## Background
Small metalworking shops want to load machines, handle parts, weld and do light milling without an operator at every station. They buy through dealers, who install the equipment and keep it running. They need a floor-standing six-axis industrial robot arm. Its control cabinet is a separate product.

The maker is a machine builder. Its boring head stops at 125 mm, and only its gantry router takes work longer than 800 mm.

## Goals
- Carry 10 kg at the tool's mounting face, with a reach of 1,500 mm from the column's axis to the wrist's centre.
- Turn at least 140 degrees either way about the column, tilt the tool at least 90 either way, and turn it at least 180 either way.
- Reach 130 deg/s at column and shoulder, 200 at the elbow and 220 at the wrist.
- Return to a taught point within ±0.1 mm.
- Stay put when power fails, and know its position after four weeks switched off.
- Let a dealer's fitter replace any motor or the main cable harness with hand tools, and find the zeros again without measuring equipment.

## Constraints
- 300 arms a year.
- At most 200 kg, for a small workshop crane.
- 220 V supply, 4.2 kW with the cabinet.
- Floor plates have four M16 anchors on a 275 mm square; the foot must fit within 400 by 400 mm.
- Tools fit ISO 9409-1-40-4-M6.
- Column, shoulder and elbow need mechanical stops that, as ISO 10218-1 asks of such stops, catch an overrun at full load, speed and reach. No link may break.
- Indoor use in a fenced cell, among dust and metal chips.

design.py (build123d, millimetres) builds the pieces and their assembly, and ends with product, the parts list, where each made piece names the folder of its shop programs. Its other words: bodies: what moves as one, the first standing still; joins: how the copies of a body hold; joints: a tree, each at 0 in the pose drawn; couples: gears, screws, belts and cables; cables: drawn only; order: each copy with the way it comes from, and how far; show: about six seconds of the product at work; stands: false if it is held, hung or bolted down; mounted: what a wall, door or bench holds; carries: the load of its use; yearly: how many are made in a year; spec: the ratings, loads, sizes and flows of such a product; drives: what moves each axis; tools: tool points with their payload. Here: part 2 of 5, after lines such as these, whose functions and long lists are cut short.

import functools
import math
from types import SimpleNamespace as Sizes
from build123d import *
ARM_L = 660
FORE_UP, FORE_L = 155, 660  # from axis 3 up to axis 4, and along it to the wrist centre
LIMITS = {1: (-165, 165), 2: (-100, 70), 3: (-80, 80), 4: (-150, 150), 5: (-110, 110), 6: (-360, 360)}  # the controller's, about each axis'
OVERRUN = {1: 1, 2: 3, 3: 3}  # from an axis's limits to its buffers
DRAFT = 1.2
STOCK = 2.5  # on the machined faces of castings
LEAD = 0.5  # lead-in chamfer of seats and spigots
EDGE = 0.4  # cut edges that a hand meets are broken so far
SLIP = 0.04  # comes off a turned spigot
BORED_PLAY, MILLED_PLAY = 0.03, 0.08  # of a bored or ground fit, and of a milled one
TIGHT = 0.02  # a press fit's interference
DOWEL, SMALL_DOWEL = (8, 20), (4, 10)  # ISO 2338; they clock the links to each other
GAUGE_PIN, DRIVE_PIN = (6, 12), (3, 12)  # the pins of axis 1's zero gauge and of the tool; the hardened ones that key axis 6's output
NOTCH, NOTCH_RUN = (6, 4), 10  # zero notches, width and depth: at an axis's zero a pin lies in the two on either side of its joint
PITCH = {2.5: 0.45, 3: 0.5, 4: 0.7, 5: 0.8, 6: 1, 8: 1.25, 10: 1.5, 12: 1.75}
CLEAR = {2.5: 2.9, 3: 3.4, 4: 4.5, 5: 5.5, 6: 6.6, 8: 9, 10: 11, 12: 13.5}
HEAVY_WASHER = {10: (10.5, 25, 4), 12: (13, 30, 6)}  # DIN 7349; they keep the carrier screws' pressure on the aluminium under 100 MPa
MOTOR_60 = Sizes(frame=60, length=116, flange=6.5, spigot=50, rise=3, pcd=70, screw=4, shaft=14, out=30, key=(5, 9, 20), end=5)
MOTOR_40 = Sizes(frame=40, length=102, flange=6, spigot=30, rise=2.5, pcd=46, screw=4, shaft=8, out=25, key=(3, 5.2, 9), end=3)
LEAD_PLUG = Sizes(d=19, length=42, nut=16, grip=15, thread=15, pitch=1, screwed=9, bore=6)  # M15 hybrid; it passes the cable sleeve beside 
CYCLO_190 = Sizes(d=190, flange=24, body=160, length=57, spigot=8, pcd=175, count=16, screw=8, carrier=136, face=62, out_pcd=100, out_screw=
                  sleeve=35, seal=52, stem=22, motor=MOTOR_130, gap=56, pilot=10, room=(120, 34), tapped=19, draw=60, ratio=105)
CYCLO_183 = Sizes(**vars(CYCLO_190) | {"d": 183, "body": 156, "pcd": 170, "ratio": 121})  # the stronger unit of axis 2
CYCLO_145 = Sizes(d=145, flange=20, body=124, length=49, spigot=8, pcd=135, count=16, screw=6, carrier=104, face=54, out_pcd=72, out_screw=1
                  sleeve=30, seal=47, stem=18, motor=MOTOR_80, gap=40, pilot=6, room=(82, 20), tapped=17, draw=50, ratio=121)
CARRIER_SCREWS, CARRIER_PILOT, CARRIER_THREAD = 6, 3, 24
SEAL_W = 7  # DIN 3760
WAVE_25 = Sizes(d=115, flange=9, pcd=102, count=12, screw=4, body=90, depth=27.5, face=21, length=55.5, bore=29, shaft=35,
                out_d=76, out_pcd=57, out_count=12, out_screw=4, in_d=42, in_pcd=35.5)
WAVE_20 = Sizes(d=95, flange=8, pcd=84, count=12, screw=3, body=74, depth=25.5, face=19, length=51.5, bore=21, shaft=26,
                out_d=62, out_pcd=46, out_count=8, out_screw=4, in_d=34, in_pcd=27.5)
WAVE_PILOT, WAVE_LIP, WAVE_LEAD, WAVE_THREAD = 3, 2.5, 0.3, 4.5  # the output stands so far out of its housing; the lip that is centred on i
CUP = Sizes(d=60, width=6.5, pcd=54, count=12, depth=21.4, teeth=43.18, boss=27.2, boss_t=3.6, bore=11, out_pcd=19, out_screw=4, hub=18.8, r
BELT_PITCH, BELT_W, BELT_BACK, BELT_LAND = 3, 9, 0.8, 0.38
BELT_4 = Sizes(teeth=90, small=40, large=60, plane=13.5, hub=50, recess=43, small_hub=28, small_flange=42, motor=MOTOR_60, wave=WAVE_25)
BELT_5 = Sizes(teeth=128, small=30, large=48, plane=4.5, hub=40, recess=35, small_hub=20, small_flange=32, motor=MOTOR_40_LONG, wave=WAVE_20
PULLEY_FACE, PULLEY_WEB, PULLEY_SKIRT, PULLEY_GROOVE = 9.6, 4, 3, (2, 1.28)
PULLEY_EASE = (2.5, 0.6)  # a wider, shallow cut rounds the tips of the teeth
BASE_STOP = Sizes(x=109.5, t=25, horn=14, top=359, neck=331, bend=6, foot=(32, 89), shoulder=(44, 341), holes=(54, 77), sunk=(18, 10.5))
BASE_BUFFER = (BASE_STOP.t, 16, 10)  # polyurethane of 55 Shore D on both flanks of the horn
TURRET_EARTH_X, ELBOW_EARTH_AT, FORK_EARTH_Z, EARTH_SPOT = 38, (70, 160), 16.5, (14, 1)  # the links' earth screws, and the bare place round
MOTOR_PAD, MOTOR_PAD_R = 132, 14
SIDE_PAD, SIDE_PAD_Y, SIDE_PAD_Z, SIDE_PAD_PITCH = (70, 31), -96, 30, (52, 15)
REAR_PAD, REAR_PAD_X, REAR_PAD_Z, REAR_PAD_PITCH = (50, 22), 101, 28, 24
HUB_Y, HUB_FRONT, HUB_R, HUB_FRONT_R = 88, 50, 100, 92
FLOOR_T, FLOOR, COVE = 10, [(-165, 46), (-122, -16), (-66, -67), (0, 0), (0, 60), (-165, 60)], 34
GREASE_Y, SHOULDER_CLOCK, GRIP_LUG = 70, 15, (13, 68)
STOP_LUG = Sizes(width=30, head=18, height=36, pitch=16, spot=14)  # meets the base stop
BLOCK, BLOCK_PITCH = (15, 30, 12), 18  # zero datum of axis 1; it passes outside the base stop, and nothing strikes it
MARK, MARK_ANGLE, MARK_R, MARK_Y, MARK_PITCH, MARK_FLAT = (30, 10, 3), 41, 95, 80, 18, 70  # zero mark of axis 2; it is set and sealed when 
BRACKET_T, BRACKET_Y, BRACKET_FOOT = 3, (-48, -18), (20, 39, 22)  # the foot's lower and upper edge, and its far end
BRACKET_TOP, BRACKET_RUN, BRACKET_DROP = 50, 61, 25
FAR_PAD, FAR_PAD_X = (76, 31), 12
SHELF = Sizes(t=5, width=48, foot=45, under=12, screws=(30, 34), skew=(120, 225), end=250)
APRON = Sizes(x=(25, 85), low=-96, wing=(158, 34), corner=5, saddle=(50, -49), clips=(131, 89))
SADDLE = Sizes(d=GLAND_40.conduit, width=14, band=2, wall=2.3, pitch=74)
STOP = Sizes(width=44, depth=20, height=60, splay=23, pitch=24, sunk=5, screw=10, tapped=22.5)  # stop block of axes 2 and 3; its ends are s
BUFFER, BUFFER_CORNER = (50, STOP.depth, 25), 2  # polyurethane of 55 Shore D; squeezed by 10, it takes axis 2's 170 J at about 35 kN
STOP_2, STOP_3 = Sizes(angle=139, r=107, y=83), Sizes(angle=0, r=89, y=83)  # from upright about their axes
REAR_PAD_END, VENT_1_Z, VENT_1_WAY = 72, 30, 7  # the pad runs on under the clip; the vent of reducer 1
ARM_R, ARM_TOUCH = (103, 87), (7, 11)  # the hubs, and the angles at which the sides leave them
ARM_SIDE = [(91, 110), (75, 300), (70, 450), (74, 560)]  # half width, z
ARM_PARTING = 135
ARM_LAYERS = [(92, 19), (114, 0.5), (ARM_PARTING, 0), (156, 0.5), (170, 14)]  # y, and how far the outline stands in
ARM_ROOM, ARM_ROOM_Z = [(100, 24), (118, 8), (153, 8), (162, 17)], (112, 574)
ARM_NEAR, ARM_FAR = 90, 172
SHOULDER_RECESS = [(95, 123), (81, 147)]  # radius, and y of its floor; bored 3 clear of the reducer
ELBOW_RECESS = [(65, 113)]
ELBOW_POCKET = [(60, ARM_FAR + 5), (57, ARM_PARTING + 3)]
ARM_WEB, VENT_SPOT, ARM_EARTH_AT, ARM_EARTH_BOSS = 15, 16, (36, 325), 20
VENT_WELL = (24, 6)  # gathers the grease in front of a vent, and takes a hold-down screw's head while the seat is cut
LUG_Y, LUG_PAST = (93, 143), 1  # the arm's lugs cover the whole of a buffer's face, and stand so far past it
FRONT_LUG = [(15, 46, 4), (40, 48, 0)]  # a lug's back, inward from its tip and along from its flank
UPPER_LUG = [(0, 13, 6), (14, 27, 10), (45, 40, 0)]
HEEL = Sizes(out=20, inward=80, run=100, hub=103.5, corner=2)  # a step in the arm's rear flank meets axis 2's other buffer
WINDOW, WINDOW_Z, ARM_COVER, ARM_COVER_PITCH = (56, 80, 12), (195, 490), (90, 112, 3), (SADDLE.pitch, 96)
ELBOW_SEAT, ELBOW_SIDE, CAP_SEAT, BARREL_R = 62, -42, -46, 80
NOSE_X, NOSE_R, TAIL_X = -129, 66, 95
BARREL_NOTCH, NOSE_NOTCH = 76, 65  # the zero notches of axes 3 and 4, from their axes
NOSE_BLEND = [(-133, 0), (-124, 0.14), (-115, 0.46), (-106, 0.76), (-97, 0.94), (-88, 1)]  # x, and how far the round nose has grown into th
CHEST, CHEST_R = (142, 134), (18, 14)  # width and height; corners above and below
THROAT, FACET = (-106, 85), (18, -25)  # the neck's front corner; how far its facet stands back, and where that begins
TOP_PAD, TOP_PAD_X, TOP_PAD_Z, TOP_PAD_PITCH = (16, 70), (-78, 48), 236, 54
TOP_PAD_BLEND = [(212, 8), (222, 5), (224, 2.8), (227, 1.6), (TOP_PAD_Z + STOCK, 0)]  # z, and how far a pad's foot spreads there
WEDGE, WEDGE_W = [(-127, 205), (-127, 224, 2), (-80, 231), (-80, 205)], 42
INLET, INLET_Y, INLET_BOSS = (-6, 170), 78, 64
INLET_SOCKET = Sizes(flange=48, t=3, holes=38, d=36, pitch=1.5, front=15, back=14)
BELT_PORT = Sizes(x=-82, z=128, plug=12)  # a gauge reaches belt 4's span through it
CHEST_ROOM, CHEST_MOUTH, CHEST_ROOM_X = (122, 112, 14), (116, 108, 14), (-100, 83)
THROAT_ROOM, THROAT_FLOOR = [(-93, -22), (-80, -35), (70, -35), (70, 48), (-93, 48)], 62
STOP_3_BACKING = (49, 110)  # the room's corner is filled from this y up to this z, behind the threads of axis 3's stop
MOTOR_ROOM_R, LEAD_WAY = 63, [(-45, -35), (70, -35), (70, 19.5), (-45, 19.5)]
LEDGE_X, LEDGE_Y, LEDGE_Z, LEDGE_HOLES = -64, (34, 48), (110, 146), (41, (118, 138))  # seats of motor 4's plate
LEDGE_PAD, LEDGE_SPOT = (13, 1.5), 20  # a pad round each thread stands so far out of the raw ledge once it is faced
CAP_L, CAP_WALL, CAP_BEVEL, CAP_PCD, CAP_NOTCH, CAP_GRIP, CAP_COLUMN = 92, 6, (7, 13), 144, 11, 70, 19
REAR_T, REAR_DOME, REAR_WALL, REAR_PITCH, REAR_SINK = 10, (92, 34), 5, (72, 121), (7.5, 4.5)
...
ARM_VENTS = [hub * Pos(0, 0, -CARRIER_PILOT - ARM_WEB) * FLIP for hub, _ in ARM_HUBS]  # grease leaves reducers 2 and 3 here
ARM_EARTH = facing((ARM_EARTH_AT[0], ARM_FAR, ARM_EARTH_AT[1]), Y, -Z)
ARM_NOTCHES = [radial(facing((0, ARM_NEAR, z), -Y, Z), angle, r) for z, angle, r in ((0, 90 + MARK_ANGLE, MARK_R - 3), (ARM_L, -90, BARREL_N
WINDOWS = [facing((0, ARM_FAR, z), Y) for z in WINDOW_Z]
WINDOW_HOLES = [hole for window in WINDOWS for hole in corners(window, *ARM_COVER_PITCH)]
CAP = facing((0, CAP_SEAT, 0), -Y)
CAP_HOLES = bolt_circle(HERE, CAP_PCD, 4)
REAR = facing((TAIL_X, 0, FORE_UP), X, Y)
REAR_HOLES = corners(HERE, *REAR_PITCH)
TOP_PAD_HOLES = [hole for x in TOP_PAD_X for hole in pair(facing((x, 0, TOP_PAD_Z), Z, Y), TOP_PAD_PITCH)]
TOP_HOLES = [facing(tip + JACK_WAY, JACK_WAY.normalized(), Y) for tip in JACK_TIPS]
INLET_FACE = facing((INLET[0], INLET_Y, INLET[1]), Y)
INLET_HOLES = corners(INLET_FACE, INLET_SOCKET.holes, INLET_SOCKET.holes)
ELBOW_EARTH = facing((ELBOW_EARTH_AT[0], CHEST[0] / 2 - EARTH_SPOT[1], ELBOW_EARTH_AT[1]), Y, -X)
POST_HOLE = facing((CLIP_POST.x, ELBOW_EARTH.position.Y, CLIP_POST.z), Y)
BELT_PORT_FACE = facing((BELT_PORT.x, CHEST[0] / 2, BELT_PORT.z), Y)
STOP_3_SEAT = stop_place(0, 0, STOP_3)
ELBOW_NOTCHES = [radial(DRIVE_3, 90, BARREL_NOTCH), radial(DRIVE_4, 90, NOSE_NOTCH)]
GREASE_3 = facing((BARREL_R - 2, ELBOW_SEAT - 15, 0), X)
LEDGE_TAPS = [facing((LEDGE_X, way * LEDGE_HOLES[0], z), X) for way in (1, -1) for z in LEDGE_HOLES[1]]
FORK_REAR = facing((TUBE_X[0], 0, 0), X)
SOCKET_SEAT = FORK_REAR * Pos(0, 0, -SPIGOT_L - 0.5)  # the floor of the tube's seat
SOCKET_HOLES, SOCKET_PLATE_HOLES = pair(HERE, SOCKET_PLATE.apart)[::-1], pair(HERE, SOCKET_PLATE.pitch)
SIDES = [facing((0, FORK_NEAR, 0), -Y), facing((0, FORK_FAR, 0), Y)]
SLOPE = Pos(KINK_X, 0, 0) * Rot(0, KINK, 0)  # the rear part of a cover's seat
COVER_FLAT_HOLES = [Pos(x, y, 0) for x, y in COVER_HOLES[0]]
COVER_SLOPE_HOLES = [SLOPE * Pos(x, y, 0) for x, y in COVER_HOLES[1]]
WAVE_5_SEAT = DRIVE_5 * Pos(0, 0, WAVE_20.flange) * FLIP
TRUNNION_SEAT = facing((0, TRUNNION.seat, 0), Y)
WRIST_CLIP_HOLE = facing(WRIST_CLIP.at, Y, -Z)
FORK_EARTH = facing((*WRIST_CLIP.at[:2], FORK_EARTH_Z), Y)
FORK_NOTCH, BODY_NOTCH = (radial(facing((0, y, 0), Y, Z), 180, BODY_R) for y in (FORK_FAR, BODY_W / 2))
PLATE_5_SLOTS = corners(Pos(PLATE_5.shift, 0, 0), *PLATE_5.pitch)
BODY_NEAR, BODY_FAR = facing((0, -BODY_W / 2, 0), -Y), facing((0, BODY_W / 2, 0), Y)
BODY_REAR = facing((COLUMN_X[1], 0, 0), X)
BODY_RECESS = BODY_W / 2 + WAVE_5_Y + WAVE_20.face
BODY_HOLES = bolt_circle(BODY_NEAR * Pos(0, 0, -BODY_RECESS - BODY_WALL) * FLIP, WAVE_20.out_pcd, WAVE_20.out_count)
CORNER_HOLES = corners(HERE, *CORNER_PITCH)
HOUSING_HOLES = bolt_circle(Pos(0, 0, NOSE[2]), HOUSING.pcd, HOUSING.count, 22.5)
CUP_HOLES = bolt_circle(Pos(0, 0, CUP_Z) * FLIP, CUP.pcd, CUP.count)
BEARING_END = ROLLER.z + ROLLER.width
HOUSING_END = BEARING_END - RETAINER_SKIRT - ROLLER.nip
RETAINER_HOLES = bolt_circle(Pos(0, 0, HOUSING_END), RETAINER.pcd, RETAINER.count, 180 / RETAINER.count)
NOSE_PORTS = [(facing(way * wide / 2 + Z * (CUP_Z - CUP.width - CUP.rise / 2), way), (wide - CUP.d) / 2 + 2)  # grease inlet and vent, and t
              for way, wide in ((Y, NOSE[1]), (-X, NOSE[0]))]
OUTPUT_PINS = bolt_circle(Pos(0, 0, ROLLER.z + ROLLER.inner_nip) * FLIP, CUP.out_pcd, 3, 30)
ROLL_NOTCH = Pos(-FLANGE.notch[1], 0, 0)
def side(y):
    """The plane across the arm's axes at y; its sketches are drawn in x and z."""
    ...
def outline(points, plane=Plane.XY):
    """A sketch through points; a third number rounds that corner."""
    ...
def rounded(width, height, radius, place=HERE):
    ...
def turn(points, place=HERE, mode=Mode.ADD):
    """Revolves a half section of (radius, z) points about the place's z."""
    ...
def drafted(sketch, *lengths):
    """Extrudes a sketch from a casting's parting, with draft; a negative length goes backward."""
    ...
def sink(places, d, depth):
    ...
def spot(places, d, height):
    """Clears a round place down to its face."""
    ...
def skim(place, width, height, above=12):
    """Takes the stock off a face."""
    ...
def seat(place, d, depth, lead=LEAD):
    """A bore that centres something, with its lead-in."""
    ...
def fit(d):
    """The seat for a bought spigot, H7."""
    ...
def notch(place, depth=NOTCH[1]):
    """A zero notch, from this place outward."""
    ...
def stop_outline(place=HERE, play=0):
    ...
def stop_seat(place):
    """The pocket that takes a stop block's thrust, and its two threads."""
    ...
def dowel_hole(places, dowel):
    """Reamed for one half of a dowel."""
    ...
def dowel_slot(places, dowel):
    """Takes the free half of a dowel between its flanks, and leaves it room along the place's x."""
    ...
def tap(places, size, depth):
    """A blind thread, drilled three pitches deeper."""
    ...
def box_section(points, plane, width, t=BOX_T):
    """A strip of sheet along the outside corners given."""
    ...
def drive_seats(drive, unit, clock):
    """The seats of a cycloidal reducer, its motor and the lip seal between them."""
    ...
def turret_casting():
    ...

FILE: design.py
def make_turret():
    with BuildPart() as part:
        add(turret_casting())
        skim(DRIVE_1, 3 * HUB_R, 3 * HUB_R)
        spot([DRIVE_2], 2 * HUB_R + 4, 12)
        for drive, unit, clock in ((DRIVE_1, CYCLO_190, 0), (DRIVE_2, CYCLO_183, SHOULDER_CLOCK)):
            skim(motor_seat(drive, unit), MOTOR_PAD + 6, MOTOR_PAD + 2, STOCK + 3)
            drive_seats(drive, unit, clock)
        skim(SIDE_PAD_FACE, SIDE_PAD[0] + 10, SIDE_PAD[1] + 10)
        tap(corners(SIDE_PAD_FACE, *SIDE_PAD_PITCH), 6, 10)
        skim(REAR_PAD_FACE, 2 * REAR_PAD_END + 10, REAR_PAD[1] + 10)
        skim(FAR_PAD_FACE, FAR_PAD[0] + 10, FAR_PAD[1] + 10)
        tap([*BRACKET_HOLES, CLIP_HOLE, TURRET_EARTH], 5, 10)
        tap(SHELF_HOLES, 6, 13)
        stop_seat(STOP_2_SEAT)
        spot([GREASE_2], 10, 10)
        for port in (SIDE_PAD_FACE, VENT_1, GREASE_2):  # grease ports
            sink([port], 6, 10)
            sink([port], 5, 44)
        spot(LUG_HOLES, STOP_LUG.spot, 6)
        sink(LUG_HOLES, CLEAR[8], FLOOR_T)
        tap(BLOCK_HOLES, 5, 10)
        dowel_hole([BLOCK_DOWEL], GAUGE_PIN)
        sink(lift([TOOLING_HOLE], 1), CLEAR[6], REAR_PAD[1] + 2)
        skim(MARK_FACE, MARK_FLAT, MARK_FLAT)
        tap(pair(MARK_FACE, MARK_PITCH), 4, 7)
    return part.part


def stop_lug_head():
    return rounded(BASE_STOP.t, STOP_LUG.width, 2, Pos(-BASE_STOP.x, 0, 0))


def stop_lug_tooth():
    """Its flanks lie flat on the base stop's buffers."""
    angle, reach = math.radians(180 - LIMITS[1][1] - OVERRUN[1]), BASE_STOP.horn / 2 + BASE_BUFFER[2]
    flank = [(-r, (r * math.sin(angle) - reach) / math.cos(angle)) for r in (BASE_STOP.x - BASE_STOP.t / 2, BASE_STOP.x + BASE_STOP.t / 2)]
    return outline(flank + [(x, -y) for x, y in flank[::-1]])


def make_stop_lug():
    with BuildPart() as part:
        extrude(stop_lug_head(), amount=STOP_LUG.head, dir=-Z)
        extrude(stop_lug_tooth(), amount=STOP_LUG.height, dir=-Z)
        tap(lift(LUG_HOLES, -FLOOR_T), 8, 12)
    return part.part


def make_zero_block():
    with BuildPart() as part:
        extrude(rounded(BLOCK[1], BLOCK[0], 2), amount=BLOCK[2])
        spot(pair(HERE, BLOCK_PITCH), CLEAR[5], BLOCK[2])
        spot([HERE], GAUGE_PIN[0], BLOCK[2])  # its dowel goes in above, and the zero gauge below
    return part.part


MARK_NOTCH = radial(Pos(0, 0, MARK[2]), 90, MARK[1] / 2 - 1)


def make_zero_mark():
    with BuildPart() as part:
        extrude(rounded(*MARK[:2], 2), amount=MARK[2])
        spot(pair(HERE, MARK_PITCH), CLEAR[4], MARK[2])
        notch(MARK_NOTCH)
    return part.part


def make_stop_block():
    with BuildPart() as part:
        extrude(stop_outline(), amount=STOP.height)
        spot(pair(HERE, STOP.pitch), CLEAR[STOP.screw], STOP.height)
    return part.part


BUFFER_SEATS = [stop_end(way) * facing((0, 0, STOP.height - BUFFER[0] / 2), X * way) for way in (1, -1)]


def make_buffer():
    with BuildPart() as part:
        extrude(rounded(*BUFFER[:2], BUFFER_CORNER), amount=BUFFER[2])
    return part.part


def make_cable_bracket():
    (near, far), (low, high, end), x = BRACKET_Y, BRACKET_FOOT, REAR_PAD_X
    path = [(x, low), (x, BRACKET_TOP), (x + BRACKET_RUN, BRACKET_TOP), (x + BRACKET_RUN + BRACKET_DROP, BRACKET_TOP - BRACKET_DROP)]
    with BuildPart() as part:
        add(box_section(path[::-1], side((near + far) / 2), far - near, BRACKET_T))
        with Locations((x, far, low)):
            Box(BRACKET_T, end - far, high - low, align=Align.MIN)
        spot(BRACKET_HOLES, CLEAR[5], BRACKET_T)
        spot([VENT_1], VENT_1_WAY, BRACKET_T)
    return part.part


def shelf_outline(start, end):
    half, (left, right), (near, far) = SHELF.width / 2, APRON.x, SHELF.skew
    return [(half, start), (half, near), (right, far), (right, end), (left, end), (left, far), (-half, near), (-half, start)]


def apron_outline(top):
    (left, right), (end, high), low, r = APRON.x, APRON.wing, APRON.low, APRON.corner
    return [(left, top, 0), (left, low, r), (end, low, r), (end, low + high, r), (right, low + high, r), (right, top, 0)]


def make_harness_bracket():
    t, pad, top = SHELF.t, -SIDE_PAD_Y, SHELF.under + SHELF.t
    start, end, drop = pad + 3 * t, SHELF.end - 3 * t, top - 3 * t
    with BuildPart() as part:
        add(box_section([(pad, SHELF.foot), (pad, SHELF.under), (start, SHELF.under)], Plane.YZ, SHELF.width, t))
        extrude(outline(shelf_outline(start, end), Plane.XY.offset(SHELF.under)), amount=t, dir=Z)
        add(box_section([(SHELF.end, drop), (SHELF.end, top), (end, top)], Plane.YZ.offset(sum(APRON.x) / 2), APRON.x[1] - APRON.x[0], t))
        extrude(outline(apron_outline(drop), side(SHELF.end)), amount=t, dir=-Y)
        spot(SHELF_HOLES, CLEAR[6], t)
        sink(pair(SHELF_SADDLE, SADDLE.pitch) + SHELF_CLIPS, 5, t)
    return part.part


# Lower arm


def arm_outline(y, inset):
    """Two hubs joined by a waisted curve on each side."""
    low = Vector(ARM_R[0] - inset, 0).rotate(Axis.Z, ARM_TOUCH[0])
    high = Vector(0, ARM_L) + Vector(ARM_R[1] - inset, 0).rotate(Axis.Z, -ARM_TOUCH[1])
    with BuildSketch(side(y)) as sketch:
        with BuildLine():
            ThreePointArc((-low.X, low.Y), (0, inset - ARM_R[0]), low)
            ThreePointArc(high, (0, ARM_L + ARM_R[1] - inset), (-high.X, high.Y))
            edge = Spline(low, *[(half - inset, z) for half, z in ARM_SIDE], high, tangents=[Y.rotate(Axis.Z, ARM_TOUCH[0]), Y.rotate(Axis.Z, -ARM_TOUCH[1])])
            mirror(edge, Plane.YZ)
        make_face()
    return sketch.sketch


@functools.cache
def lower_arm_room():
    with BuildPart() as room:
        loft([arm_outline(*layer) for layer in ARM_ROOM], ruled=True)
        with Locations((0, ARM_PARTING, sum(ARM_ROOM_Z) / 2)):
            Box(3 * ARM_R[0], ARM_FAR, ARM_ROOM_Z[1] - ARM_ROOM_Z[0], mode=Mode.INTERSECT)
        for window in WINDOWS:
            extrude(rounded(*WINDOW, window * Pos(0, 0, -15)), amount=15 + STOCK)
    return room.part


def strike_plane(z, stop, turned, way):
    """The tip of the flank that lies flat on a buffer, once its stop has turned so far about the hub at z; y runs inward along that flank."""
    block = stop_place(0, z, Sizes(angle=stop.angle + turned, r=stop.r, y=ARM_PARTING))
    return Plane(block * stop_end(way) * Pos(way * BUFFER[2], -STOP.depth / 2 - LUG_PAST, 0))


STRIKES_2 = {way: strike_plane(0, STOP_2, way * OVERRUN[2] - limit, way) for way, limit in zip((1, -1), LIMITS[2])}
STRIKES_3 = {way: strike_plane(ARM_L, STOP_3, way * OVERRUN[3] + limit, way) for way, limit in zip((-1, 1), LIMITS[3])}


def lug_outline(strikes, way, back):
    return outline([(way * v, u, r) for u, v, r in [(back[-1][0], 0, 0), (0, 0, 1), *back]], strikes[way])


def arm_lugs():
    return [lug_outline(STRIKES_2, 1, FRONT_LUG), *(lug_outline(STRIKES_3, way, UPPER_LUG) for way in STRIKES_3)]


def heel_outline():
    """The room in which axis 2's stop reaches the step."""
    plane = STRIKES_2[-1]
    axis = plane.to_local_coords(Y * ARM_PARTING)
    with BuildSketch(plane) as sketch:
        with Locations((0, -HEEL.out)):
            Rectangle(HEEL.run, HEEL.out + HEEL.inward, align=Align.MIN)
        with Locations((axis.X, axis.Y)):
            Circle(HEEL.hub, mode=Mode.SUBTRACT)
        fillet(sketch.vertices().sort_by_distance((0, STOP.depth, 0))[0], HEEL.corner)
    return sketch.sketch


@functools.cache
def lower_arm_pattern():
    near, far = ARM_NEAR - STOCK, ARM_FAR + STOCK
    shoulder, elbow = facing((0, 0, 0), Y), facing((0, 0, ARM_L), Y)
    with BuildPart() as part:
        loft([arm_outline(*layer) for layer in ARM_LAYERS], ruled=True)
        heel = heel_outline().face()
        for face in (heel, -heel):
            extrude(face, amount=ARM_PARTING - near, taper=-DRAFT, mode=Mode.SUBTRACT)
        turn([(0, near), (ARM_R[0] - 1.8, near), (ARM_R[0] - 1, 120), (ARM_R[0] - 1.5, 150), (ARM_R[0] - 3, far), (0, far)], shoulder)
        turn([(0, near), (BARREL_R - 4, near), (BARREL_R - 3, 120), (0, 120)], elbow)
        for lug in arm_lugs():
            way = lug.face().normal_at().Y
            drafted(lug, *(way * (y - ARM_PARTING) for y in LUG_Y))
        for window in WINDOWS:
            extrude(rounded(ARM_COVER[0] + 4, ARM_COVER[1] + 4, 10, window * Pos(0, 0, -5)), amount=5 + STOCK, taper=10)
        turn([(0, -5), (ARM_EARTH_BOSS / 2 + 1, -5), (ARM_EARTH_BOSS / 2, STOCK), (0, STOCK)], ARM_EARTH)
        for steps, hub in ((SHOULDER_RECESS, shoulder), (ELBOW_RECESS, elbow)):
            for r, floor in steps:
                turn([(0, near - 1), (r - STOCK + 1, near - 1), (r - STOCK - 0.5, floor - STOCK), (0, floor - STOCK)], hub, Mode.SUBTRACT)
        for hub, _ in ARM_HUBS:
            r, floor = VENT_WELL[0] / 2, -CARRIER_PILOT - VENT_WELL[1]
            turn([(0, STOCK + 1), (r + 1, STOCK + 1), (r, floor, 2), (0, floor)], hub, Mode.SUBTRACT)
        turn([(0, ELBOW_POCKET[0][1]), ELBOW_POCKET[0], (*ELBOW_POCKET[1], 3), (0, ELBOW_POCKET[1][1])], elbow, Mode.SUBTRACT)
    return part.part


def make_lower_arm():
    with BuildPart() as part:
        add(lower_arm_pattern())
        add(lower_arm_room(), mode=Mode.SUBTRACT)
        skim(facing((0, ARM_NEAR, 0), -Y), ARM_L, 3 * ARM_L)
        skim(WINDOWS[0], ARM_L, 3 * ARM_L)
        for (hub, unit), holes, steps in zip(ARM_HUBS, ARM_HOLES, (SHOULDER_RECESS, ELBOW_RECESS)):
            for r, floor in steps:
                spot([facing((0, floor, hub.position.Z), -Y)], 2 * r, floor - ARM_NEAR)
            seat(hub, unit.carrier + MILLED_PLAY, CARRIER_PILOT)  # too large for the boring head; the dowel clocks the carrier
            spot(holes, HEAVY_WASHER[unit.out_screw][1] + 2, 10)
            sink(holes, CLEAR[unit.out_screw], ARM_WEB)
        dowel_slot(ARM_DOWELS, DOWEL)
        for place in ARM_NOTCHES:
            notch(place)
        spot(ARM_VENTS, VENT_SPOT, 10)
        sink(ARM_VENTS, 6, ARM_WEB)
        sink([*WINDOW_HOLES, ARM_EARTH], 5, 11)
    return part.part


def make_arm_cover():
    with BuildPart() as part:
        extrude(rounded(*ARM_COVER[:2], 8), amount=ARM_COVER[2])
        spot(corners(HERE, *ARM_COVER_PITCH), CLEAR[5], ARM_COVER[2])
    return part.part


# Elbow


def chest_outline(place, grown=1):
    """The section of the elbow's upper part; top and bottom fall away from the parting."""
    w, h = (NOSE_R + grown * (size / 2 - NOSE_R) for size in CHEST)
    edge, (above, below) = h - w * math.tan(math.radians(DRAFT)), (r + (1 - grown) * (NOSE_R - 3 - r) for r in CHEST_R)
    return outline([(0, -h), (w, -edge, below), (w, edge, above), (0, h), (-w, edge, above), (-w, -edge, below)], Plane(place))


def throat_outline(y, back=0):
    """The barrel about axis 3, and the neck that rises from it."""
    inset = abs(y) * math.tan(math.radians(DRAFT))
    r, (x, z) = BARREL_R - inset, (THROAT[0] + back + inset, THROAT[1])
    angle = math.atan2(z, x) + math.acos(r / math.hypot(x, z))
    touch = (r * math.cos(angle), r * math.sin(angle))
    with BuildSketch(side(y)) as sketch:
        with BuildLine():
            ThreePointArc(touch, (0, -r), (r, 0))
            Polyline((r, 0), (r, FORE_UP - 30), (x, FORE_UP - 30), (x, z), touch)
        make_face()
    return sketch.sketch


def top_pad_outline(x, z, spread):
    """A section of an accessory pad, drafted both ways from the parting."""
    ridge, half = TOP_PAD[0] / 2 + spread, TOP_PAD[1] / 2 + spread
    end, r = ridge - half * math.tan(math.radians(DRAFT)), 3 + spread
    return outline([(ridge, 0, 0), (end, half, r), (-end, half, r), (-ridge, 0, 0), (-end, -half, r), (end, -half, r)], Plane(Pos(x, 0, z)))


@functools.cache
def elbow_pattern():
    front, rear, rise = NOSE_X - STOCK, TAIL_X + STOCK, math.tan(math.radians(DRAFT)) * CHEST[0] / 2
    with BuildPart() as part:
        loft([chest_outline(facing((x, 0, FORE_UP), X, Y), grown) for x, grown in NOSE_BLEND])
        extrude(chest_outline(facing((NOSE_BLEND[-1][0], 0, FORE_UP), X, Y)), amount=rear + rise - NOSE_BLEND[-1][0])
        plan = [(front - rise, 0), (front, -CHEST[0] / 2 - 1), (rear, -CHEST[0] / 2 - 1), (rear + rise, 0), (rear, CHEST[0] / 2 + 1), (front, CHEST[0] / 2 + 1)]
        extrude(outline(plan), amount=2 * FORE_UP, dir=Z, mode=Mode.INTERSECT)
        loft([throat_outline(ELBOW_SIDE, FACET[0]), throat_outline(FACET[1]), throat_outline(0), throat_outline(ELBOW_SEAT - 2)], ruled=True)
        r = BARREL_R - 1.5
        turn([(0, -10), (r, -10), (r - 0.5, STOCK), (0, STOCK)], DRIVE_3)
        turn([(0, -6), (r, -6), (r - 0.2, STOCK), (0, STOCK)], CAP)
        for x in TOP_PAD_X:
            loft([top_pad_outline(x, *layer) for layer in TOP_PAD_BLEND], ruled=True)
        drafted(outline(WEDGE, side(0)), WEDGE_W / 2, -WEDGE_W / 2)
        turn([(0, -20), (INLET_BOSS / 2 + 1, -20), (INLET_BOSS / 2, STOCK), (0, STOCK)], INLET_FACE)
        extrude(rounded(STOP.width + 20, STOP.depth + 14, 6, STOP_3_SEAT * Pos(0, 0, -24)), amount=24 + STOP.sunk, taper=2 * DRAFT)
        r, deep = CYCLO_145.room[0] / 2, CYCLO_145.room[1]
        turn([(0, STOCK + 1), (r + 1, STOCK + 1), (r, -deep, 5), (0, -deep)], DRIVE_3, Mode.SUBTRACT)
    return part.part


@functools.cache
def elbow_room():
    (front, rear), axis = CHEST_ROOM_X, lambda x: facing((x, 0, FORE_UP), X, Y)
    with BuildPart() as room:
        extrude(rounded(*CHEST_ROOM, axis(front)), amount=rear - front)
        extrude(rounded(*CHEST_MOUTH, axis(rear)), amount=TAIL_X + 2 * STOCK - rear)
        extrude(outline([(*p, 5) for p in THROAT_ROOM], Plane.XY.offset(THROAT_FLOOR)), amount=FORE_UP - THROAT_FLOOR - 40, dir=Z)
        extrude(outline([(*p, 5) for p in LEAD_WAY], Plane.XY.offset(THROAT_FLOOR / 2)), amount=THROAT_FLOOR, dir=Z)
        floor = CAP_SEAT - ELBOW_SEAT + CYCLO_145.gap
        turn([(0, STOCK), (MOTOR_ROOM_R, STOCK), (MOTOR_ROOM_R, floor, 3), (MOTOR_ROOM_R - 5, floor), (MOTOR_ROOM_R - 6, floor + STOCK), (0, floor + STOCK)], CAP)
        with Locations(DRIVE_4 * Pos(0, 0, 2 * STOCK)):
            Cylinder(WAVE_25.body / 2 - STOCK, front - NOSE_X + 4 * STOCK, align=DOWN)
        for way in (1, -1):  # ledges for motor 4's plate
            with Locations((front, way * (LEDGE_Y[0] + 20), sum(LEDGE_Z) / 2)):
                Box(2 * (LEDGE_X - LEDGE_PAD[1] - front), 40, LEDGE_Z[1] - LEDGE_Z[0], mode=Mode.SUBTRACT)
        sink(lift(LEDGE_TAPS, STOCK), LEDGE_PAD[0], STOCK + LEDGE_PAD[1])
        with Locations((0, *STOP_3_BACKING)):
            Box(STOP.width, CHEST[0], CHEST[1], align=(Align.CENTER, Align.MIN, Align.MAX), mode=Mode.SUBTRACT)
    return room.part

def make_elbow_housing():
    unit = CYCLO_145
    back = motor_seat(DRIVE_3, unit)
    with BuildPart() as part:
        add(elbow_pattern())
        add(elbow_room(), mode=Mode.SUBTRACT)
        spot([DRIVE_3, CAP], 2 * BARREL_R, STOCK + 1)
        spot([back], 2 * MOTOR_ROOM_R - 8, STOCK + 1)
        drive_seats(DRIVE_3, unit, CLOCK_3)
        tap(on(CAP, CAP_HOLES), 5, 13)
        spot([DRIVE_4], 2 * NOSE_R + 10, 10)
        seat(DRIVE_4, fit(WAVE_25.body), CHEST_ROOM_X[0] - NOSE_X)
        tap(case_holes(DRIVE_4, WAVE_25), WAVE_25.screw, 13)
        skim(REAR, CHEST[0] + 10, CHEST[1] + 10)
        tap(on(REAR, REAR_HOLES), 4, 8)
        spot(LEDGE_TAPS, LEDGE_SPOT, STOCK + 1)
        tap(LEDGE_TAPS, 5, 12)
        skim(facing((0, 0, TOP_PAD_Z), Z), 2 * CHEST[0], CHEST[0])
        tap(TOP_PAD_HOLES, 6, 12)
        sink(lift(TOP_HOLES, 2), 6, 16)
        spot([INLET_FACE], INLET_BOSS + 4, 5)
        sink([INLET_FACE], INLET_SOCKET.d + 0.5, 25)
        tap(INLET_HOLES, 3, 8.5)
        spot([ELBOW_EARTH, POST_HOLE], EARTH_SPOT[0], 5)
        sink([ELBOW_EARTH], 5, 12)
        sink([POST_HOLE], CLEAR[5], 12)
        sink([BELT_PORT_FACE], BELT_PORT.plug, 15)
        sink([BELT_PORT_FACE], BELT_PORT.plug - PITCH[BELT_PORT.plug], CHEST[0] / 2 - LEDGE_Y[0] + 1)
        stop_seat(STOP_3_SEAT)
        for place in ELBOW_NOTCHES:
            notch(place)
        spot([GREASE_3], 12, 5)
        sink([GREASE_3], 6, 10)
        sink([GREASE_3], 5, 40)
    return part.part


CAP_TOP = BARREL_R - CAP_L * math.tan(math.radians(DRAFT))


def motor_cap_outside():
    cut, high = CAP_BEVEL
    with BuildPart() as part:
        turn([(0, -STOCK), (BARREL_R, -STOCK), (CAP_TOP, CAP_L - high, 12), (CAP_TOP - cut, CAP_L, 2), (0, CAP_L)])
    return part.part


@functools.cache
def motor_cap_casting():
    (cut, high), inner, top = CAP_BEVEL, BARREL_R - CAP_WALL, CAP_TOP
    with BuildPart() as part:
        add(motor_cap_outside())
        with BuildPart(mode=Mode.SUBTRACT):
            turn([(0, -STOCK), (inner, -STOCK), (top - CAP_WALL, CAP_L - high - 2), (top - cut - 2, CAP_L - CAP_WALL, 4), (0, CAP_L - CAP_WALL)])
            with Locations(*lift(CAP_HOLES, -STOCK)):  # columns for the screws
                Cylinder(CAP_COLUMN / 2, CAP_L, align=UP, mode=Mode.SUBTRACT)
    return part.part


def make_motor_cap():
    with BuildPart() as part:
        add(motor_cap_casting())
        skim(FLIP, 3 * BARREL_R, 3 * BARREL_R)
        with BuildSketch(Plane.XY.offset(CAP_GRIP)):
            with PolarLocations(CAP_PCD / 2 + 10, len(CAP_HOLES)):
                SlotCenterToCenter(20, CAP_NOTCH)
        extrude(amount=CAP_L, mode=Mode.SUBTRACT)
        spot(CAP_HOLES, CLEAR[5], CAP_GRIP)
    return part.part


@functools.cache
def rear_cover_casting():
    r, high = REAR_DOME[0] / 2, REAR_DOME[1]
    with BuildPart() as part:
        extrude(chest_outline(Pos(0, 0, -STOCK)), amount=REAR_T + STOCK, taper=DRAFT)
        fillet(part.faces().sort_by(Axis.Z)[-1].edges(), 2)
        turn([(0, REAR_T - 1), (r + 1, REAR_T - 1), (r, high, 4), (0, high)])
        turn([(0, -STOCK), (r - REAR_WALL + 1, -STOCK), (r - REAR_WALL, high - REAR_WALL, 4), (0, high - REAR_WALL)], mode=Mode.SUBTRACT)
    return part.part


def make_rear_cover():
    with BuildPart() as part:
        add(rear_cover_casting())
        skim(FLIP, 2 * CHEST[0], 2 * CHEST[0])
        spot(REAR_HOLES, CLEAR[4], REAR_T)
        sink(lift(REAR_HOLES, REAR_T), *REAR_SINK)
    return part.part


def plate_4_outline():
    low, high = (z - MOTOR_4.position.Z for z in (LEDGE_HOLES[1][0] - PLATE_4.edge, PLATE_4.top))
    half, wing, gap = PLATE_4.width / 2, PLATE_4.wing / 2, PLATE_4.notch[0] / 2
    way = [(-half + 2, half, 6), (low, half, 4), (low, wing, 4), (high, wing, 4), (high, gap, 4), (high - PLATE_4.notch[1], gap, 6)]
    return outline([*way, *[(x, -y, r) for x, y, r in way[::-1]]])


def plate_4_slots():
    return [Pos(hole.position.Z - MOTOR_4.position.Z, hole.position.Y, 0) for hole in LEDGE_TAPS]


def make_motor_plate_4():
    with BuildPart() as part:
        with BuildSketch():
            add(plate_4_outline())
            with Locations(*plate_4_slots()):  # the belt is tensioned in these
                SlotCenterToCenter(PLATE_4.slot, CLEAR[5], mode=Mode.SUBTRACT)
        extrude(amount=PLATE_4.t)
        seat(FLIP, fit(MOTOR_60.spigot), PLATE_4.t)
        sink(motor_holes(FLIP, MOTOR_60), MOTOR_60.screw, PLATE_4.t)
    return part.part


def pulley_section(belt):
    """Outside and inside of a reducer's pulley, from its skirt to its far face."""
    r, low, high, pilot = pitch_r(belt.large) - BELT_LAND, belt.plane - PULLEY_FACE / 2, belt.plane + PULLEY_FACE / 2, fit(belt.wave.in_d) / 2
    outside = [(belt.hub / 2, -PULLEY_SKIRT), (belt.hub / 2, low), (r, low), (r, high)]
    inside = [(pilot + LEAD, -PULLEY_SKIRT), (pilot, LEAD - PULLEY_SKIRT), (pilot, 0), (belt.wave.bore / 2, 0), (belt.wave.bore / 2, PULLEY_WEB), (belt.recess / 2, PULLEY_WEB), (belt.recess / 2, high)]
    return outside, inside


def groove_circles(teeth):
    """The diameter of each cut of a pulley's grooves, and the circle that its centres lie on."""
    return [(d, 2 * (pitch_r(teeth) - BELT_LAND - depth) + d) for d, depth in (PULLEY_GROOVE, PULLEY_EASE)]


def pulley_grooves(teeth, z, width):
    for d, circle in groove_circles(teeth):
        with Locations(*bolt_circle(Pos(0, 0, z), circle, teeth)):
            Cylinder(d / 2, width, mode=Mode.SUBTRACT)


def reducer_pulley(belt):
    outside, inside = pulley_section(belt)
    with BuildPart() as part:
        turn(outside + inside[::-1])
        pulley_grooves(belt.large, belt.plane, PULLEY_FACE)
        spot(bolt_circle(HERE, belt.wave.in_pcd, 6), CLEAR[3], PULLEY_WEB)
    return part.part


def make_reducer_pulley_4():
    return reducer_pulley(BELT_4)


def make_reducer_pulley_5():
    return reducer_pulley(BELT_5)


# Forearm
HUB_FACE = FORE_L + NOSE_X - TUBE_X[1]  # the hub is drawn from reducer 4's seat
HUB_TOP = HUB_FACE + SPIGOT_L
HUB_ROOF = WAVE_25.flange + WAVE_25.screw + HUB_GAP  # over the heads of the reducer's screws
HUB_LIP, HUB_SEAT_R = WAVE_25.face - WAVE_LIP, fit(WAVE_25.out_d) / 2
HUB_OUTSIDE = [(HUB_D / 2, HUB_GAP), (HUB_D / 2, HUB_FACE - 1), (HUB_D / 2 - 1, HUB_FACE), ((TUBE_REAR.spigot - SLIP) / 2, HUB_FACE),
               ((TUBE_REAR.spigot - SLIP) / 2, HUB_TOP - LEAD), ((TUBE_REAR.spigot - SLIP) / 2 - LEAD, HUB_TOP)]
HUB_INSIDE = [(WAVE_25.d / 2 + HUB_GAP, HUB_GAP), (WAVE_25.d / 2 + HUB_GAP, HUB_ROOF), (WAVE_25.body / 2 + HUB_GAP, HUB_ROOF),
              (WAVE_25.body / 2 + HUB_GAP, HUB_LIP), (HUB_SEAT_R + WAVE_LEAD, HUB_LIP), (HUB_SEAT_R, HUB_LIP + WAVE_LEAD), (HUB_SEAT_R, WAVE_25.face),
              (HUB_RELIEF[0] / 2, WAVE_25.face), (HUB_RELIEF[0] / 2, WAVE_25.face + HUB_RELIEF[1]), (SLEEVE.d / 2, WAVE_25.face + HUB_RELIEF[1]), (SLEEVE.d / 2, HUB_TOP)]
HUB_RIM_HOLES = bolt_circle(Pos(0, 0, HUB_FACE), TUBE_REAR.pcd, TUBE_SCREWS, TUBE_REAR.clock)
HUB_HOLES = bolt_circle(Pos(0, 0, HUB_TOP), WAVE_25.out_pcd, WAVE_25.out_count)
SLEEVE_HOLES = bolt_circle(Pos(0, 0, HUB_TOP), SLEEVE.pcd, 3)
HUB_NOTCH = radial(Pos(0, 0, HUB_GAP), 90, NOSE_NOTCH) * FLIP
TUBE_L = TUBE_X[1] - TUBE_X[0]  # the tube is drawn from the hub's face
TUBE_HOLES = [bolt_circle(Pos(0, 0, TUBE_REAR.t), TUBE_REAR.pcd, TUBE_SCREWS, TUBE_REAR.clock),
              bolt_circle(Pos(0, 0, TUBE_L - TUBE_FRONT.t) * FLIP, TUBE_FRONT.pcd, TUBE_SCREWS, -TUBE_FRONT.clock)]
TUBE_DOWELS = [Rot(0, 0, flange.clock + TUBE_DOWEL_ANGLE) * Pos(flange.pcd / 2, 0, 0) * face for flange, face in ((TUBE_REAR, FLIP), (TUBE_FRONT, Pos(0, 0, TUBE_L)))]
HUB_DOWEL = Pos(0, 0, HUB_FACE) * TUBE_DOWELS[0] * FLIP
FORK_DOWEL = facing((TUBE_X[1], 0, 0), -X) * TUBE_DOWELS[1] * FLIP
FORK_HOLES = bolt_circle(FORK_REAR, TUBE_FRONT.pcd, TUBE_SCREWS, -TUBE_FRONT.clock)


def make_forearm_hub():
    with BuildPart() as part:
        turn(HUB_OUTSIDE + HUB_INSIDE[::-1])
        sink(HUB_RIM_HOLES, TUBE_REAR.screw, HUB_FACE - HUB_ROOF)
        dowel_hole([HUB_DOWEL], SMALL_DOWEL)
        sink(HUB_HOLES, CLEAR[4], HUB_TOP - WAVE_25.face)
        sink(SLEEVE_HOLES, 3, HUB_TOP - WAVE_25.face)
        notch(HUB_NOTCH)
    return part.part


SLEEVE_R = SLEEVE.d / 2 - 0.05
SLEEVE_OUTSIDE = [(SLEEVE_R - SLEEVE.edge, -SLEEVE.length), (SLEEVE_R, SLEEVE.edge - SLEEVE.length), (SLEEVE_R, 0), (SLEEVE.flange / 2, 0), (SLEEVE.flange / 2, SLEEVE.t)]
SLEEVE_MOUTH = [(SLEEVE.bore / 2 + SLEEVE.edge, -SLEEVE.length), (SLEEVE.bore / 2, 2 - SLEEVE.length)]  # flared for the leads


def make_cable_sleeve():
    bore = SLEEVE.bore / 2
    with BuildPart() as part:
        turn([*SLEEVE_OUTSIDE, (bore + 1, SLEEVE.t), (bore, SLEEVE.t - 1), *SLEEVE_MOUTH[::-1]])
        spot(bolt_circle(HERE, SLEEVE.pcd, 3), CLEAR[3], SLEEVE.t)
    return part.part


TUBE_SPIGOT_R = (TUBE_FRONT.spigot - SLIP) / 2
TUBE_NOSE = [(TUBE_SPIGOT_R - LEAD, TUBE_L + SPIGOT_L), (TUBE_SPIGOT_R, TUBE_L + SPIGOT_L - LEAD), (TUBE_SPIGOT_R, TUBE_L),
             (TUBE_FRONT.d / 2 - EDGE, TUBE_L), (TUBE_FRONT.d / 2, TUBE_L - EDGE)]
TUBE_TAIL = [(TUBE_REAR.d / 2 - EDGE, 0), (TUBE_REAR.d / 2, EDGE)]


def make_forearm_tube():
    r, rear, front, flange = TUBE_D / 2, TUBE_REAR.d / 2, TUBE_FRONT.d / 2, TUBE_L - TUBE_FRONT.t
    with BuildPart() as part:
        turn([(TUBE_BORE / 2, TUBE_L + SPIGOT_L), *TUBE_NOSE, (front, flange + EDGE), (front - EDGE, flange), (r, flange),
              (r, TUBE_REAR.t), (rear - EDGE, TUBE_REAR.t), (rear, TUBE_REAR.t - EDGE), *TUBE_TAIL[::-1], (TUBE_BORE / 2, 0)])
        seat(FLIP, TUBE_REAR.spigot, SPIGOT_L + 1)
        for holes, dowel, flange in zip(TUBE_HOLES, TUBE_DOWELS, (TUBE_REAR, TUBE_FRONT)):
            sink(holes, CLEAR[flange.screw], flange.t)
            sink([dowel], fit(SMALL_DOWEL[0]), flange.t)  # reamed to slide over the dowels, which hub and fork hold
    return part.part


def keyhole(radius, width, end, blend, corner, plane):
    """A circle about axis 5 with a band behind it: the side view of the fork, its covers and their domes."""
    with BuildSketch(plane) as sketch:
        Circle(radius)
        Rectangle(end, width, align=(Align.MIN, Align.CENTER))
        ends = sketch.vertices().group_by(Axis.X)
        fillet(ends[-1], corner)
        fillet([v for v in sketch.vertices() if abs(abs(v.Y) - width / 2) < 0.01 and v.X < radius], blend)
    return sketch.sketch


@functools.cache
def fork_pattern():
    inward = (FORK_END - KINK_X) * math.tan(math.radians(KINK))
    near, far, half = FORK_NEAR - STOCK - 1, FORK_FAR + STOCK + 1, GAP_W / 2
    plan = [(-70, near), (KINK_X, near), (FORK_END + 1, near + inward), (FORK_END + 14, 0), (FORK_END + 1, far - inward), (KINK_X, far), (-70, far),
            (-70, half), (GAP_X, half, GAP_R), (GAP_X, -half, GAP_R), (-70, -half)]
    with BuildPart() as part:
        drafted(outline(plan), CHEEK_R + 1, -CHEEK_R - 1)
        extrude(keyhole(CHEEK_R, FORK_H, TUBE_X[0], FORK_BLEND, 1, side(0)), amount=100, both=True, mode=Mode.INTERSECT)
        with BuildSketch(Plane(facing((0, 0, 0), X, Y) * Rot(90, 0, 0))):
            with BuildLine():
                Polyline(*FORK_NECK[4:], *FORK_NECK[:2])
                Spline(*FORK_NECK[1:5])
            make_face()
        revolve(axis=Axis.X)
        turn([(0, STOCK), (TUBE_FRONT.d / 2, STOCK), (0, STOCK + 1.2)], FORK_REAR)
    return part.part


@functools.cache
def fork_room():
    past = STOCK + 2
    with BuildPart() as room:
        extrude(outline([(*p, 6) for p in FORK_ROOM]), amount=FORK_ROOM_H / 2, both=True)
        with Locations(FORK_REAR * Pos(0, 0, past)):
            Cylinder(FORK_BORE / 2, TUBE_X[0] - CHANNEL_X + 10, align=DOWN)
        start = FORK_ROOM[0][0]
        extrude(rounded(CHANNEL_X - start, CHANNEL_W, 3, facing(((start + CHANNEL_X) / 2, FORK_NEAR - past, 0), Y)), amount=FORK_FAR - FORK_NEAR + 2 * past)
        for place, floor, wide, bore in ((SIDES[0], WAVE_5_SEAT, WAVE_5_RECESS, WAVE_20.body), (SIDES[1], TRUNNION_SEAT, TRUNNION.flange + 2, TRUNNION.pilot)):
            deep = (place.position - floor.position).length - STOCK
            extrude(keyhole(wide / 2 - STOCK, CHANNEL_W, start + 10, 6, 1, Plane(place).offset(past)), amount=-deep - past)
            with Locations(place):
                Cylinder(bore / 2 - STOCK, abs(place.position.Y) - GAP_W / 2 + 2, align=DOWN)
        with Locations(WRIST_CLIP_HOLE * Pos(0, 0, STOCK)):  # a pad for the earth screw and the clip of motor 6's cable
            Box(2 * CHANNEL_W, WRIST_CLIP.pad, 10, align=DOWN, mode=Mode.SUBTRACT)
        wide, long = SOCKET_PLATE.boss
        with BuildSketch(Plane(SOCKET_SEAT).offset(STOCK)):  # bosses for the socket plate
            with Locations(*pair(HERE, SOCKET_PLATE.pitch + wide)):
                SlotCenterToCenter(wide, wide)
        extrude(amount=-long - STOCK, mode=Mode.SUBTRACT)
    return room.part


def clip_seat():
    return rounded(CHANNEL_W - 2, WRIST_CLIP.pad + 10, 4, WRIST_CLIP_HOLE * Pos(WRIST_CLIP.at[2], 0, 0))


def make_fork():
    with BuildPart() as part:
        add(fork_pattern())
        add(fork_room(), mode=Mode.SUBTRACT)
        for place in SIDES:
            skim(place, 2 * KINK_X, 3 * CHEEK_R)
            skim(place * SLOPE, 2 * SLOPE_L, 3 * CHEEK_R, 20)
            tap(on(place, COVER_FLAT_HOLES + COVER_SLOPE_HOLES), 4, 9)
        skim(FORK_REAR, 3 * CHEEK_R, 3 * CHEEK_R)
        seat(FORK_REAR, TUBE_FRONT.spigot, SPIGOT_L + 0.5)
        tap(FORK_HOLES, TUBE_FRONT.screw, 9.5)
        dowel_hole([FORK_DOWEL], SMALL_DOWEL)
        tap(on(SOCKET_SEAT, SOCKET_PLATE_HOLES), 4, 9)
        spot([WAVE_5_SEAT], WAVE_5_RECESS, 40)
        seat(WAVE_5_SEAT, fit(WAVE_20.body), 10)
        sink(case_holes(WAVE_5_SEAT, WAVE_20), WAVE_20.screw, 10)
        spot([TRUNNION_SEAT], TRUNNION.flange + 2, 20)
        seat(TRUNNION_SEAT, TRUNNION.pilot, 12)
        sink(bolt_circle(TRUNNION_SEAT, TRUNNION.pcd, 6), 4, 12)
        extrude(rounded(*PLATE_5.pocket, MOTOR_5), amount=15, mode=Mode.SUBTRACT)
        tap(on(MOTOR_5, PLATE_5_SLOTS), 4, 7)
        extrude(clip_seat(), amount=STOCK + 1, mode=Mode.SUBTRACT)
        tap([WRIST_CLIP_HOLE, FORK_EARTH], 5, 9.7)
        notch(FORK_NOTCH, FORK_FAR - GAP_W / 2 + 2)
    return part.part


def make_socket_plate():
    with BuildPart() as part:
        extrude(rounded(*SOCKET_PLATE.size), amount=SOCKET_PLATE.t)
        spot(SOCKET_HOLES, LEAD_PLUG.thread + 0.5, SOCKET_PLATE.t)
        spot(SOCKET_PLATE_HOLES, CLEAR[4], SOCKET_PLATE.t)
    return part.part


def cover_profile(low, high):
    """A side cover's bent rim seen from above, between two heights over its seat."""
    bend = math.tan(math.radians(KINK / 2))
    edge = lambda h: [(-2 * CHEEK_R, h), (KINK_X + h * bend, h), ((end := (SLOPE * Pos(100, 0, h)).position).X, end.Z)]
    return outline(edge(low) + edge(high)[::-1], Plane.XZ)


def dome(inset):
    """The raised part of a side cover, or the room under it."""
    drop = 30
    grow, (ridge, foot) = drop * math.tan(math.radians(DOME_LEAN)) - inset, DOME_RIDGE
    top, end = COVER_H - inset, COVER_T - (foot - KINK_X) * math.tan(math.radians(KINK))
    fall, reach = (COVER_H - end) / (foot - ridge), 2 * (foot - ridge) + 20
    ramp = [(ridge - inset / 3 - 2, top + 2 * fall), (ridge - inset / 3 + reach, top - reach * fall), (ridge + reach, top + 2 * fall)]
    with BuildPart() as part:
        extrude(keyhole(DOME_R + grow, DOME_W + 2 * grow, foot + 60, 12, 22, Plane.XY.offset(COVER_T - drop)), amount=drop + top - COVER_T, taper=DOME_LEAN)
        fillet(part.faces().sort_by(Axis.Z)[-1].edges(), DOME_EDGE - inset)
        extrude(outline(ramp, Plane.XZ), amount=CHEEK_R, both=True, mode=Mode.SUBTRACT)
    return part.part


def cover_outline():
    return keyhole(CHEEK_R + 0.5, FORK_H + 1, COVER_END + 0.5, FORK_BLEND, 8, Plane.XY.offset(-COVER_SKIRT))


def side_cover_outside(low):
    with BuildPart() as part:
        extrude(cover_outline(), amount=COVER_SKIRT + 2 * COVER_T, taper=DRAFT)
        extrude(cover_profile(low, COVER_T), amount=2 * CHEEK_R, both=True, mode=Mode.INTERSECT)
        with BuildPart():
            add(dome(0))
            extrude(cover_profile(1, 2 * COVER_H), amount=2 * CHEEK_R, both=True, mode=Mode.INTERSECT)
            extrude(cover_outline(), amount=COVER_SKIRT + COVER_H, taper=DRAFT, mode=Mode.INTERSECT)
    return part.part


@functools.cache
def side_cover_casting():
    with BuildPart() as part:
        add(side_cover_outside(-STOCK))
        with BuildPart(mode=Mode.SUBTRACT):
            add(dome(COVER_WALL))
            split(bisect_by=Plane.YZ.offset(CHANNEL_X + 8), keep=Keep.BOTTOM)
    return part.part


def make_side_cover():
    with BuildPart() as part:
        add(side_cover_casting())
        extrude(cover_profile(-10, 0), amount=2 * CHEEK_R, both=True, mode=Mode.SUBTRACT)
        spot(COVER_FLAT_HOLES + COVER_SLOPE_HOLES, CLEAR[4], COVER_T + 1)
    return part.part


def make_motor_plate_5():
    with BuildPart() as part:
        with BuildSketch():
            RectangleRounded(*PLATE_5.size, 4)
            with Locations(*PLATE_5_SLOTS):  # the belt is tensioned in these
                SlotCenterToCenter(PLATE_5.slot, CLEAR[4], mode=Mode.SUBTRACT)
        extrude(amount=PLATE_5.t)
        seat(FLIP, fit(MOTOR_40.spigot), PLATE_5.t)
        sink(motor_holes(FLIP, MOTOR_40), MOTOR_40.screw, PLATE_5.t)
    return part.part


JOURNAL_Z = BODY_W / 2 - TRUNNION.seat  # the trunnion is drawn from its seat
JOURNAL_R = (WRIST_BEARING.bore - SLIP) / 2  # the bearing finds its place along it, since reducer 5 locates the tilting body
TRUNNION_OUTSIDE = [(JOURNAL_R - LEAD, JOURNAL_Z - WRIST_BEARING.width), (JOURNAL_R, JOURNAL_Z - WRIST_BEARING.width + LEAD),
                    (JOURNAL_R, JOURNAL_Z + TRUNNION.float), (TRUNNION.shoulder / 2, JOURNAL_Z + TRUNNION.float), (TRUNNION.shoulder / 2, JOURNAL_Z + 2),
                    ((TRUNNION.pilot - SLIP) / 2 - LEAD, JOURNAL_Z + 2), ((TRUNNION.pilot - SLIP) / 2, JOURNAL_Z + 2 + LEAD), ((TRUNNION.pilot - SLIP) / 2, 0),
                    (TRUNNION.flange / 2, 0), (TRUNNION.flange / 2, TRUNNION.t)]


def make_trunnion():
    r = TRUNNION.bore / 2
    with BuildPart() as part:
        turn([*TRUNNION_OUTSIDE, (r + 2, TRUNNION.t), (r, TRUNNION.t - 2), (r, TRUNNION_OUTSIDE[0][1])])
        spot(bolt_circle(HERE, TRUNNION.pcd, 6), CLEAR[4], TRUNNION.t)
    return part.part


# Tilting body and tool flange; the pieces of axis 6 are drawn from the nose plate's back


def body_outline(y):
    with BuildSketch(side(y)) as sketch:
        Circle(BODY_R)
        with Locations((BODY_R, 0)):
            Rectangle(2 * (BODY_R - COLUMN_X[1]), 2 * BODY_R, mode=Mode.SUBTRACT)
        with Locations((sum(COLUMN_X) / 2, 0)):
            Rectangle(COLUMN_X[1] - COLUMN_X[0], COLUMN_H)
        fillet([v for v in sketch.vertices() if abs(math.hypot(v.X, v.Y) - BODY_R) < 0.01], COLUMN_BLEND)
    return sketch.sketch


def make_tilting_body():
    with BuildPart() as part:
        extrude(body_outline(0), amount=BODY_W / 2, both=True)
        seat(DRIVE_6, BODY_BORE, COLUMN_X[1] - COLUMN_X[0])
        sink([BODY_FAR], BODY_SIDE_BORE, BODY_W - BODY_RECESS - BODY_WALL)
        seat(BODY_FAR, WRIST_BEARING.d - TIGHT, WRIST_BEARING.width)
        seat(BODY_NEAR, fit(WAVE_20.out_d), BODY_RECESS, WAVE_LEAD)
        sink([BODY_NEAR], WAVE_20.shaft + 4, BODY_RECESS + 1.5)
        sink(BODY_HOLES, CLEAR[4], BODY_WALL)
        tap(on(DRIVE_6, CORNER_HOLES), 4, 9)
        tap(on(BODY_REAR, CORNER_HOLES), 3, 8.5)
        notch(BODY_NOTCH)
    return part.part


def make_body_cover():
    with BuildPart() as part:
        extrude(rounded(COLUMN_H, BODY_W, COLUMN_EDGE), amount=BODY_COVER)
        fillet(part.faces().sort_by(Axis.Z)[-1].edges(), BODY_COVER_EDGE)
        spot([HERE], BODY_BORE, BODY_COVER - BODY_COVER_WALL)
        spot(CORNER_HOLES, CLEAR[3], BODY_COVER)
        sink(lift(CORNER_HOLES, BODY_COVER), 6, BODY_COVER_SINK)
    return part.part


def nose_outline():
    w, h, c = NOSE[0] / 2, NOSE[1] / 2, NOSE_CORNER
    return outline([(w, h - c), (w - c, h), (c - w, h), (-w, h - c), (-w, c - h), (c - w, -h), (w - c, -h), (w, c - h)])


def make_nose_plate():
    r, back = (BODY_BORE - MILLED_PLAY) / 2, Pos(0, 0, MOTOR_6_Z) * FLIP
    with BuildPart() as part:
        extrude(nose_outline(), amount=NOSE[2])
        turn([(0, 0), (r, 0), (r, MOTOR_6_Z + LEAD), (r - LEAD, MOTOR_6_Z), (0, MOTOR_6_Z)])
        seat(Pos(0, 0, NOSE[2]), fit(CUP.d), NOSE_RECESS)
        seat(back, fit(MOTOR_40.spigot), MOTOR_6_PILOT)
        seat(back * Pos(0, 0, -MOTOR_6_PILOT), MOTOR_6_SEAL, SEAL_W + 0.5)
        sink([back], CUP.hub + 1.2, NOSE[2] - MOTOR_6_Z)
        tap(motor_holes(back, MOTOR_40), MOTOR_40.screw, 7.5)
        spot(CORNER_HOLES, CLEAR[4], NOSE[2])
        sink(lift(CORNER_HOLES, NOSE[2]), 8, NOSE_SINK)
        sink(HOUSING_HOLES, 3, NOSE[2])
        for port, depth in NOSE_PORTS:
            sink([port], 5, depth)
    return part.part


HOUSING_OUTSIDE = [(HOUSING.flange / 2, NOSE[2]), (HOUSING.flange / 2, NOSE[2] + HOUSING.t), (HOUSING.d / 2, NOSE[2] + HOUSING.t), (HOUSING.d / 2, HOUSING_END)]
HOUSING_CUP = [(CUP.d / 2 + LEAD, NOSE[2]), (fit(CUP.d) / 2, NOSE[2] + LEAD), (fit(CUP.d) / 2, CUP_Z), (HOUSING.cup / 2, CUP_Z), (HOUSING.cup / 2, ROLLER.z - 1.5), (HOUSING.shoulder / 2, ROLLER.z - 1.5)]
HOUSING_SEAT = [(ROLLER.d / 2 + 0.3, HOUSING_END), (ROLLER.d / 2, HOUSING_END - 0.3), (ROLLER.d / 2, ROLLER.z), (HOUSING.shoulder / 2, ROLLER.z)]


def make_bearing_housing():
    with BuildPart() as part:
        turn(HOUSING_OUTSIDE + HOUSING_SEAT + HOUSING_CUP[::-1])
        spot(HOUSING_HOLES, CLEAR[3], HOUSING.t)
        sink(lift(HOUSING_HOLES, HOUSING.t), *HOUSING.notch)
        tap(CUP_HOLES, 3, 4.5)
        tap(RETAINER_HOLES, 2.5, RETAINER.thread)
        sink([ROLL_NOTCH * Pos(0, 0, HOUSING_END)], FLANGE.notch[0], NOTCH[1] - RETAINER_SKIRT)
    return part.part


RETAINER_LEAD = 0.3
RETAINER_BORE = [(RETAINER.seal / 2 + RETAINER_LEAD, RETAINER.t), (RETAINER.seal / 2, RETAINER.t - RETAINER_LEAD), (RETAINER.seal / 2, 0)]
RETAINER_RECESS = [(fit(ROLLER.d) / 2, 0), (fit(ROLLER.d) / 2, RETAINER_LEAD - RETAINER_SKIRT), (fit(ROLLER.d) / 2 + RETAINER_LEAD, -RETAINER_SKIRT)]
RETAINER_H = RETAINER.t + RETAINER_SKIRT
RETAINER_SCREWS = bolt_circle(Pos(0, 0, RETAINER.t), RETAINER.pcd, RETAINER.count, 180 / RETAINER.count)


def make_bearing_retainer():
    with BuildPart() as part:
        turn([(HOUSING.d / 2, -RETAINER_SKIRT), (HOUSING.d / 2, RETAINER.t), *RETAINER_BORE, *RETAINER_RECESS])
        sink(RETAINER_SCREWS, CLEAR[2.5], RETAINER_H)
        sink(RETAINER_SCREWS, *RETAINER.notch)
        sink([ROLL_NOTCH * Pos(0, 0, RETAINER.t)], FLANGE.notch[0], RETAINER_H)
    return part.part


WASHER_T = ROLLER.z - CUP_Z - CUP.depth
WASHER_OUTSIDE = [(CUP.boss / 2, 0), (CUP.boss / 2, WASHER_STEP), (WASHER_D / 2, WASHER_STEP)]  # the step leaves the cup's floor free to flex
WASHER_PINS = [Pos(pin.position.X, pin.position.Y, 0) for pin in OUTPUT_PINS]


def make_clamp_washer():
    with BuildPart() as part:
        turn([(CUP.bore / 2, 0), *WASHER_OUTSIDE, (WASHER_D / 2, WASHER_T), (CUP.bore / 2 + LEAD, WASHER_T), (CUP.bore / 2, WASHER_T - LEAD)])
        spot(bolt_circle(HERE, CUP.out_pcd, 6), CLEAR[CUP.out_screw], WASHER_T)
        spot(WASHER_PINS, fit(DRIVE_PIN[0]), WASHER_T)  # reamed to slide over all three pins, which the flange holds
    return part.part


KEEPER_Z = CUP_Z + CUP.depth - CUP.boss_t - KEEPER[2]


def make_pin_keeper():
    bore, outside, t = KEEPER
    with BuildPart() as part:
        Cylinder(outside / 2, t, align=UP)
        spot([HERE], bore, t)
        spot(bolt_circle(HERE, CUP.out_pcd, 6), CLEAR[CUP.out_screw], t)
    return part.part


FLANGE_PILOT = CUP_Z + CUP.depth - 2  # the end of the spigot that centres washer and flexspline
JOURNAL_END, JOURNAL_ROOT, JOURNAL_D = ROLLER.z + ROLLER.inner_nip, BEARING_END + SHIM[2], ROLLER.bore - SLIP / 2  # ground, g6

FLANGE_JOURNAL = [((CUP.bore - SLIP) / 2 - LEAD, FLANGE_PILOT), ((CUP.bore - SLIP) / 2, FLANGE_PILOT + LEAD), ((CUP.bore - SLIP) / 2, JOURNAL_END),
                  (JOURNAL_D / 2 - LEAD, JOURNAL_END), (JOURNAL_D / 2, JOURNAL_END + LEAD), (JOURNAL_D / 2, JOURNAL_ROOT)]
FLANGE_NECK = [(FLANGE.neck / 2 - 0.3, JOURNAL_ROOT), (FLANGE.neck / 2, JOURNAL_ROOT + LEAD), (FLANGE.neck / 2, FLANGE.z)]  # hardened and ground for the lip seal
RIM_R = (FLANGE.d - SLIP / 2) / 2  # h8
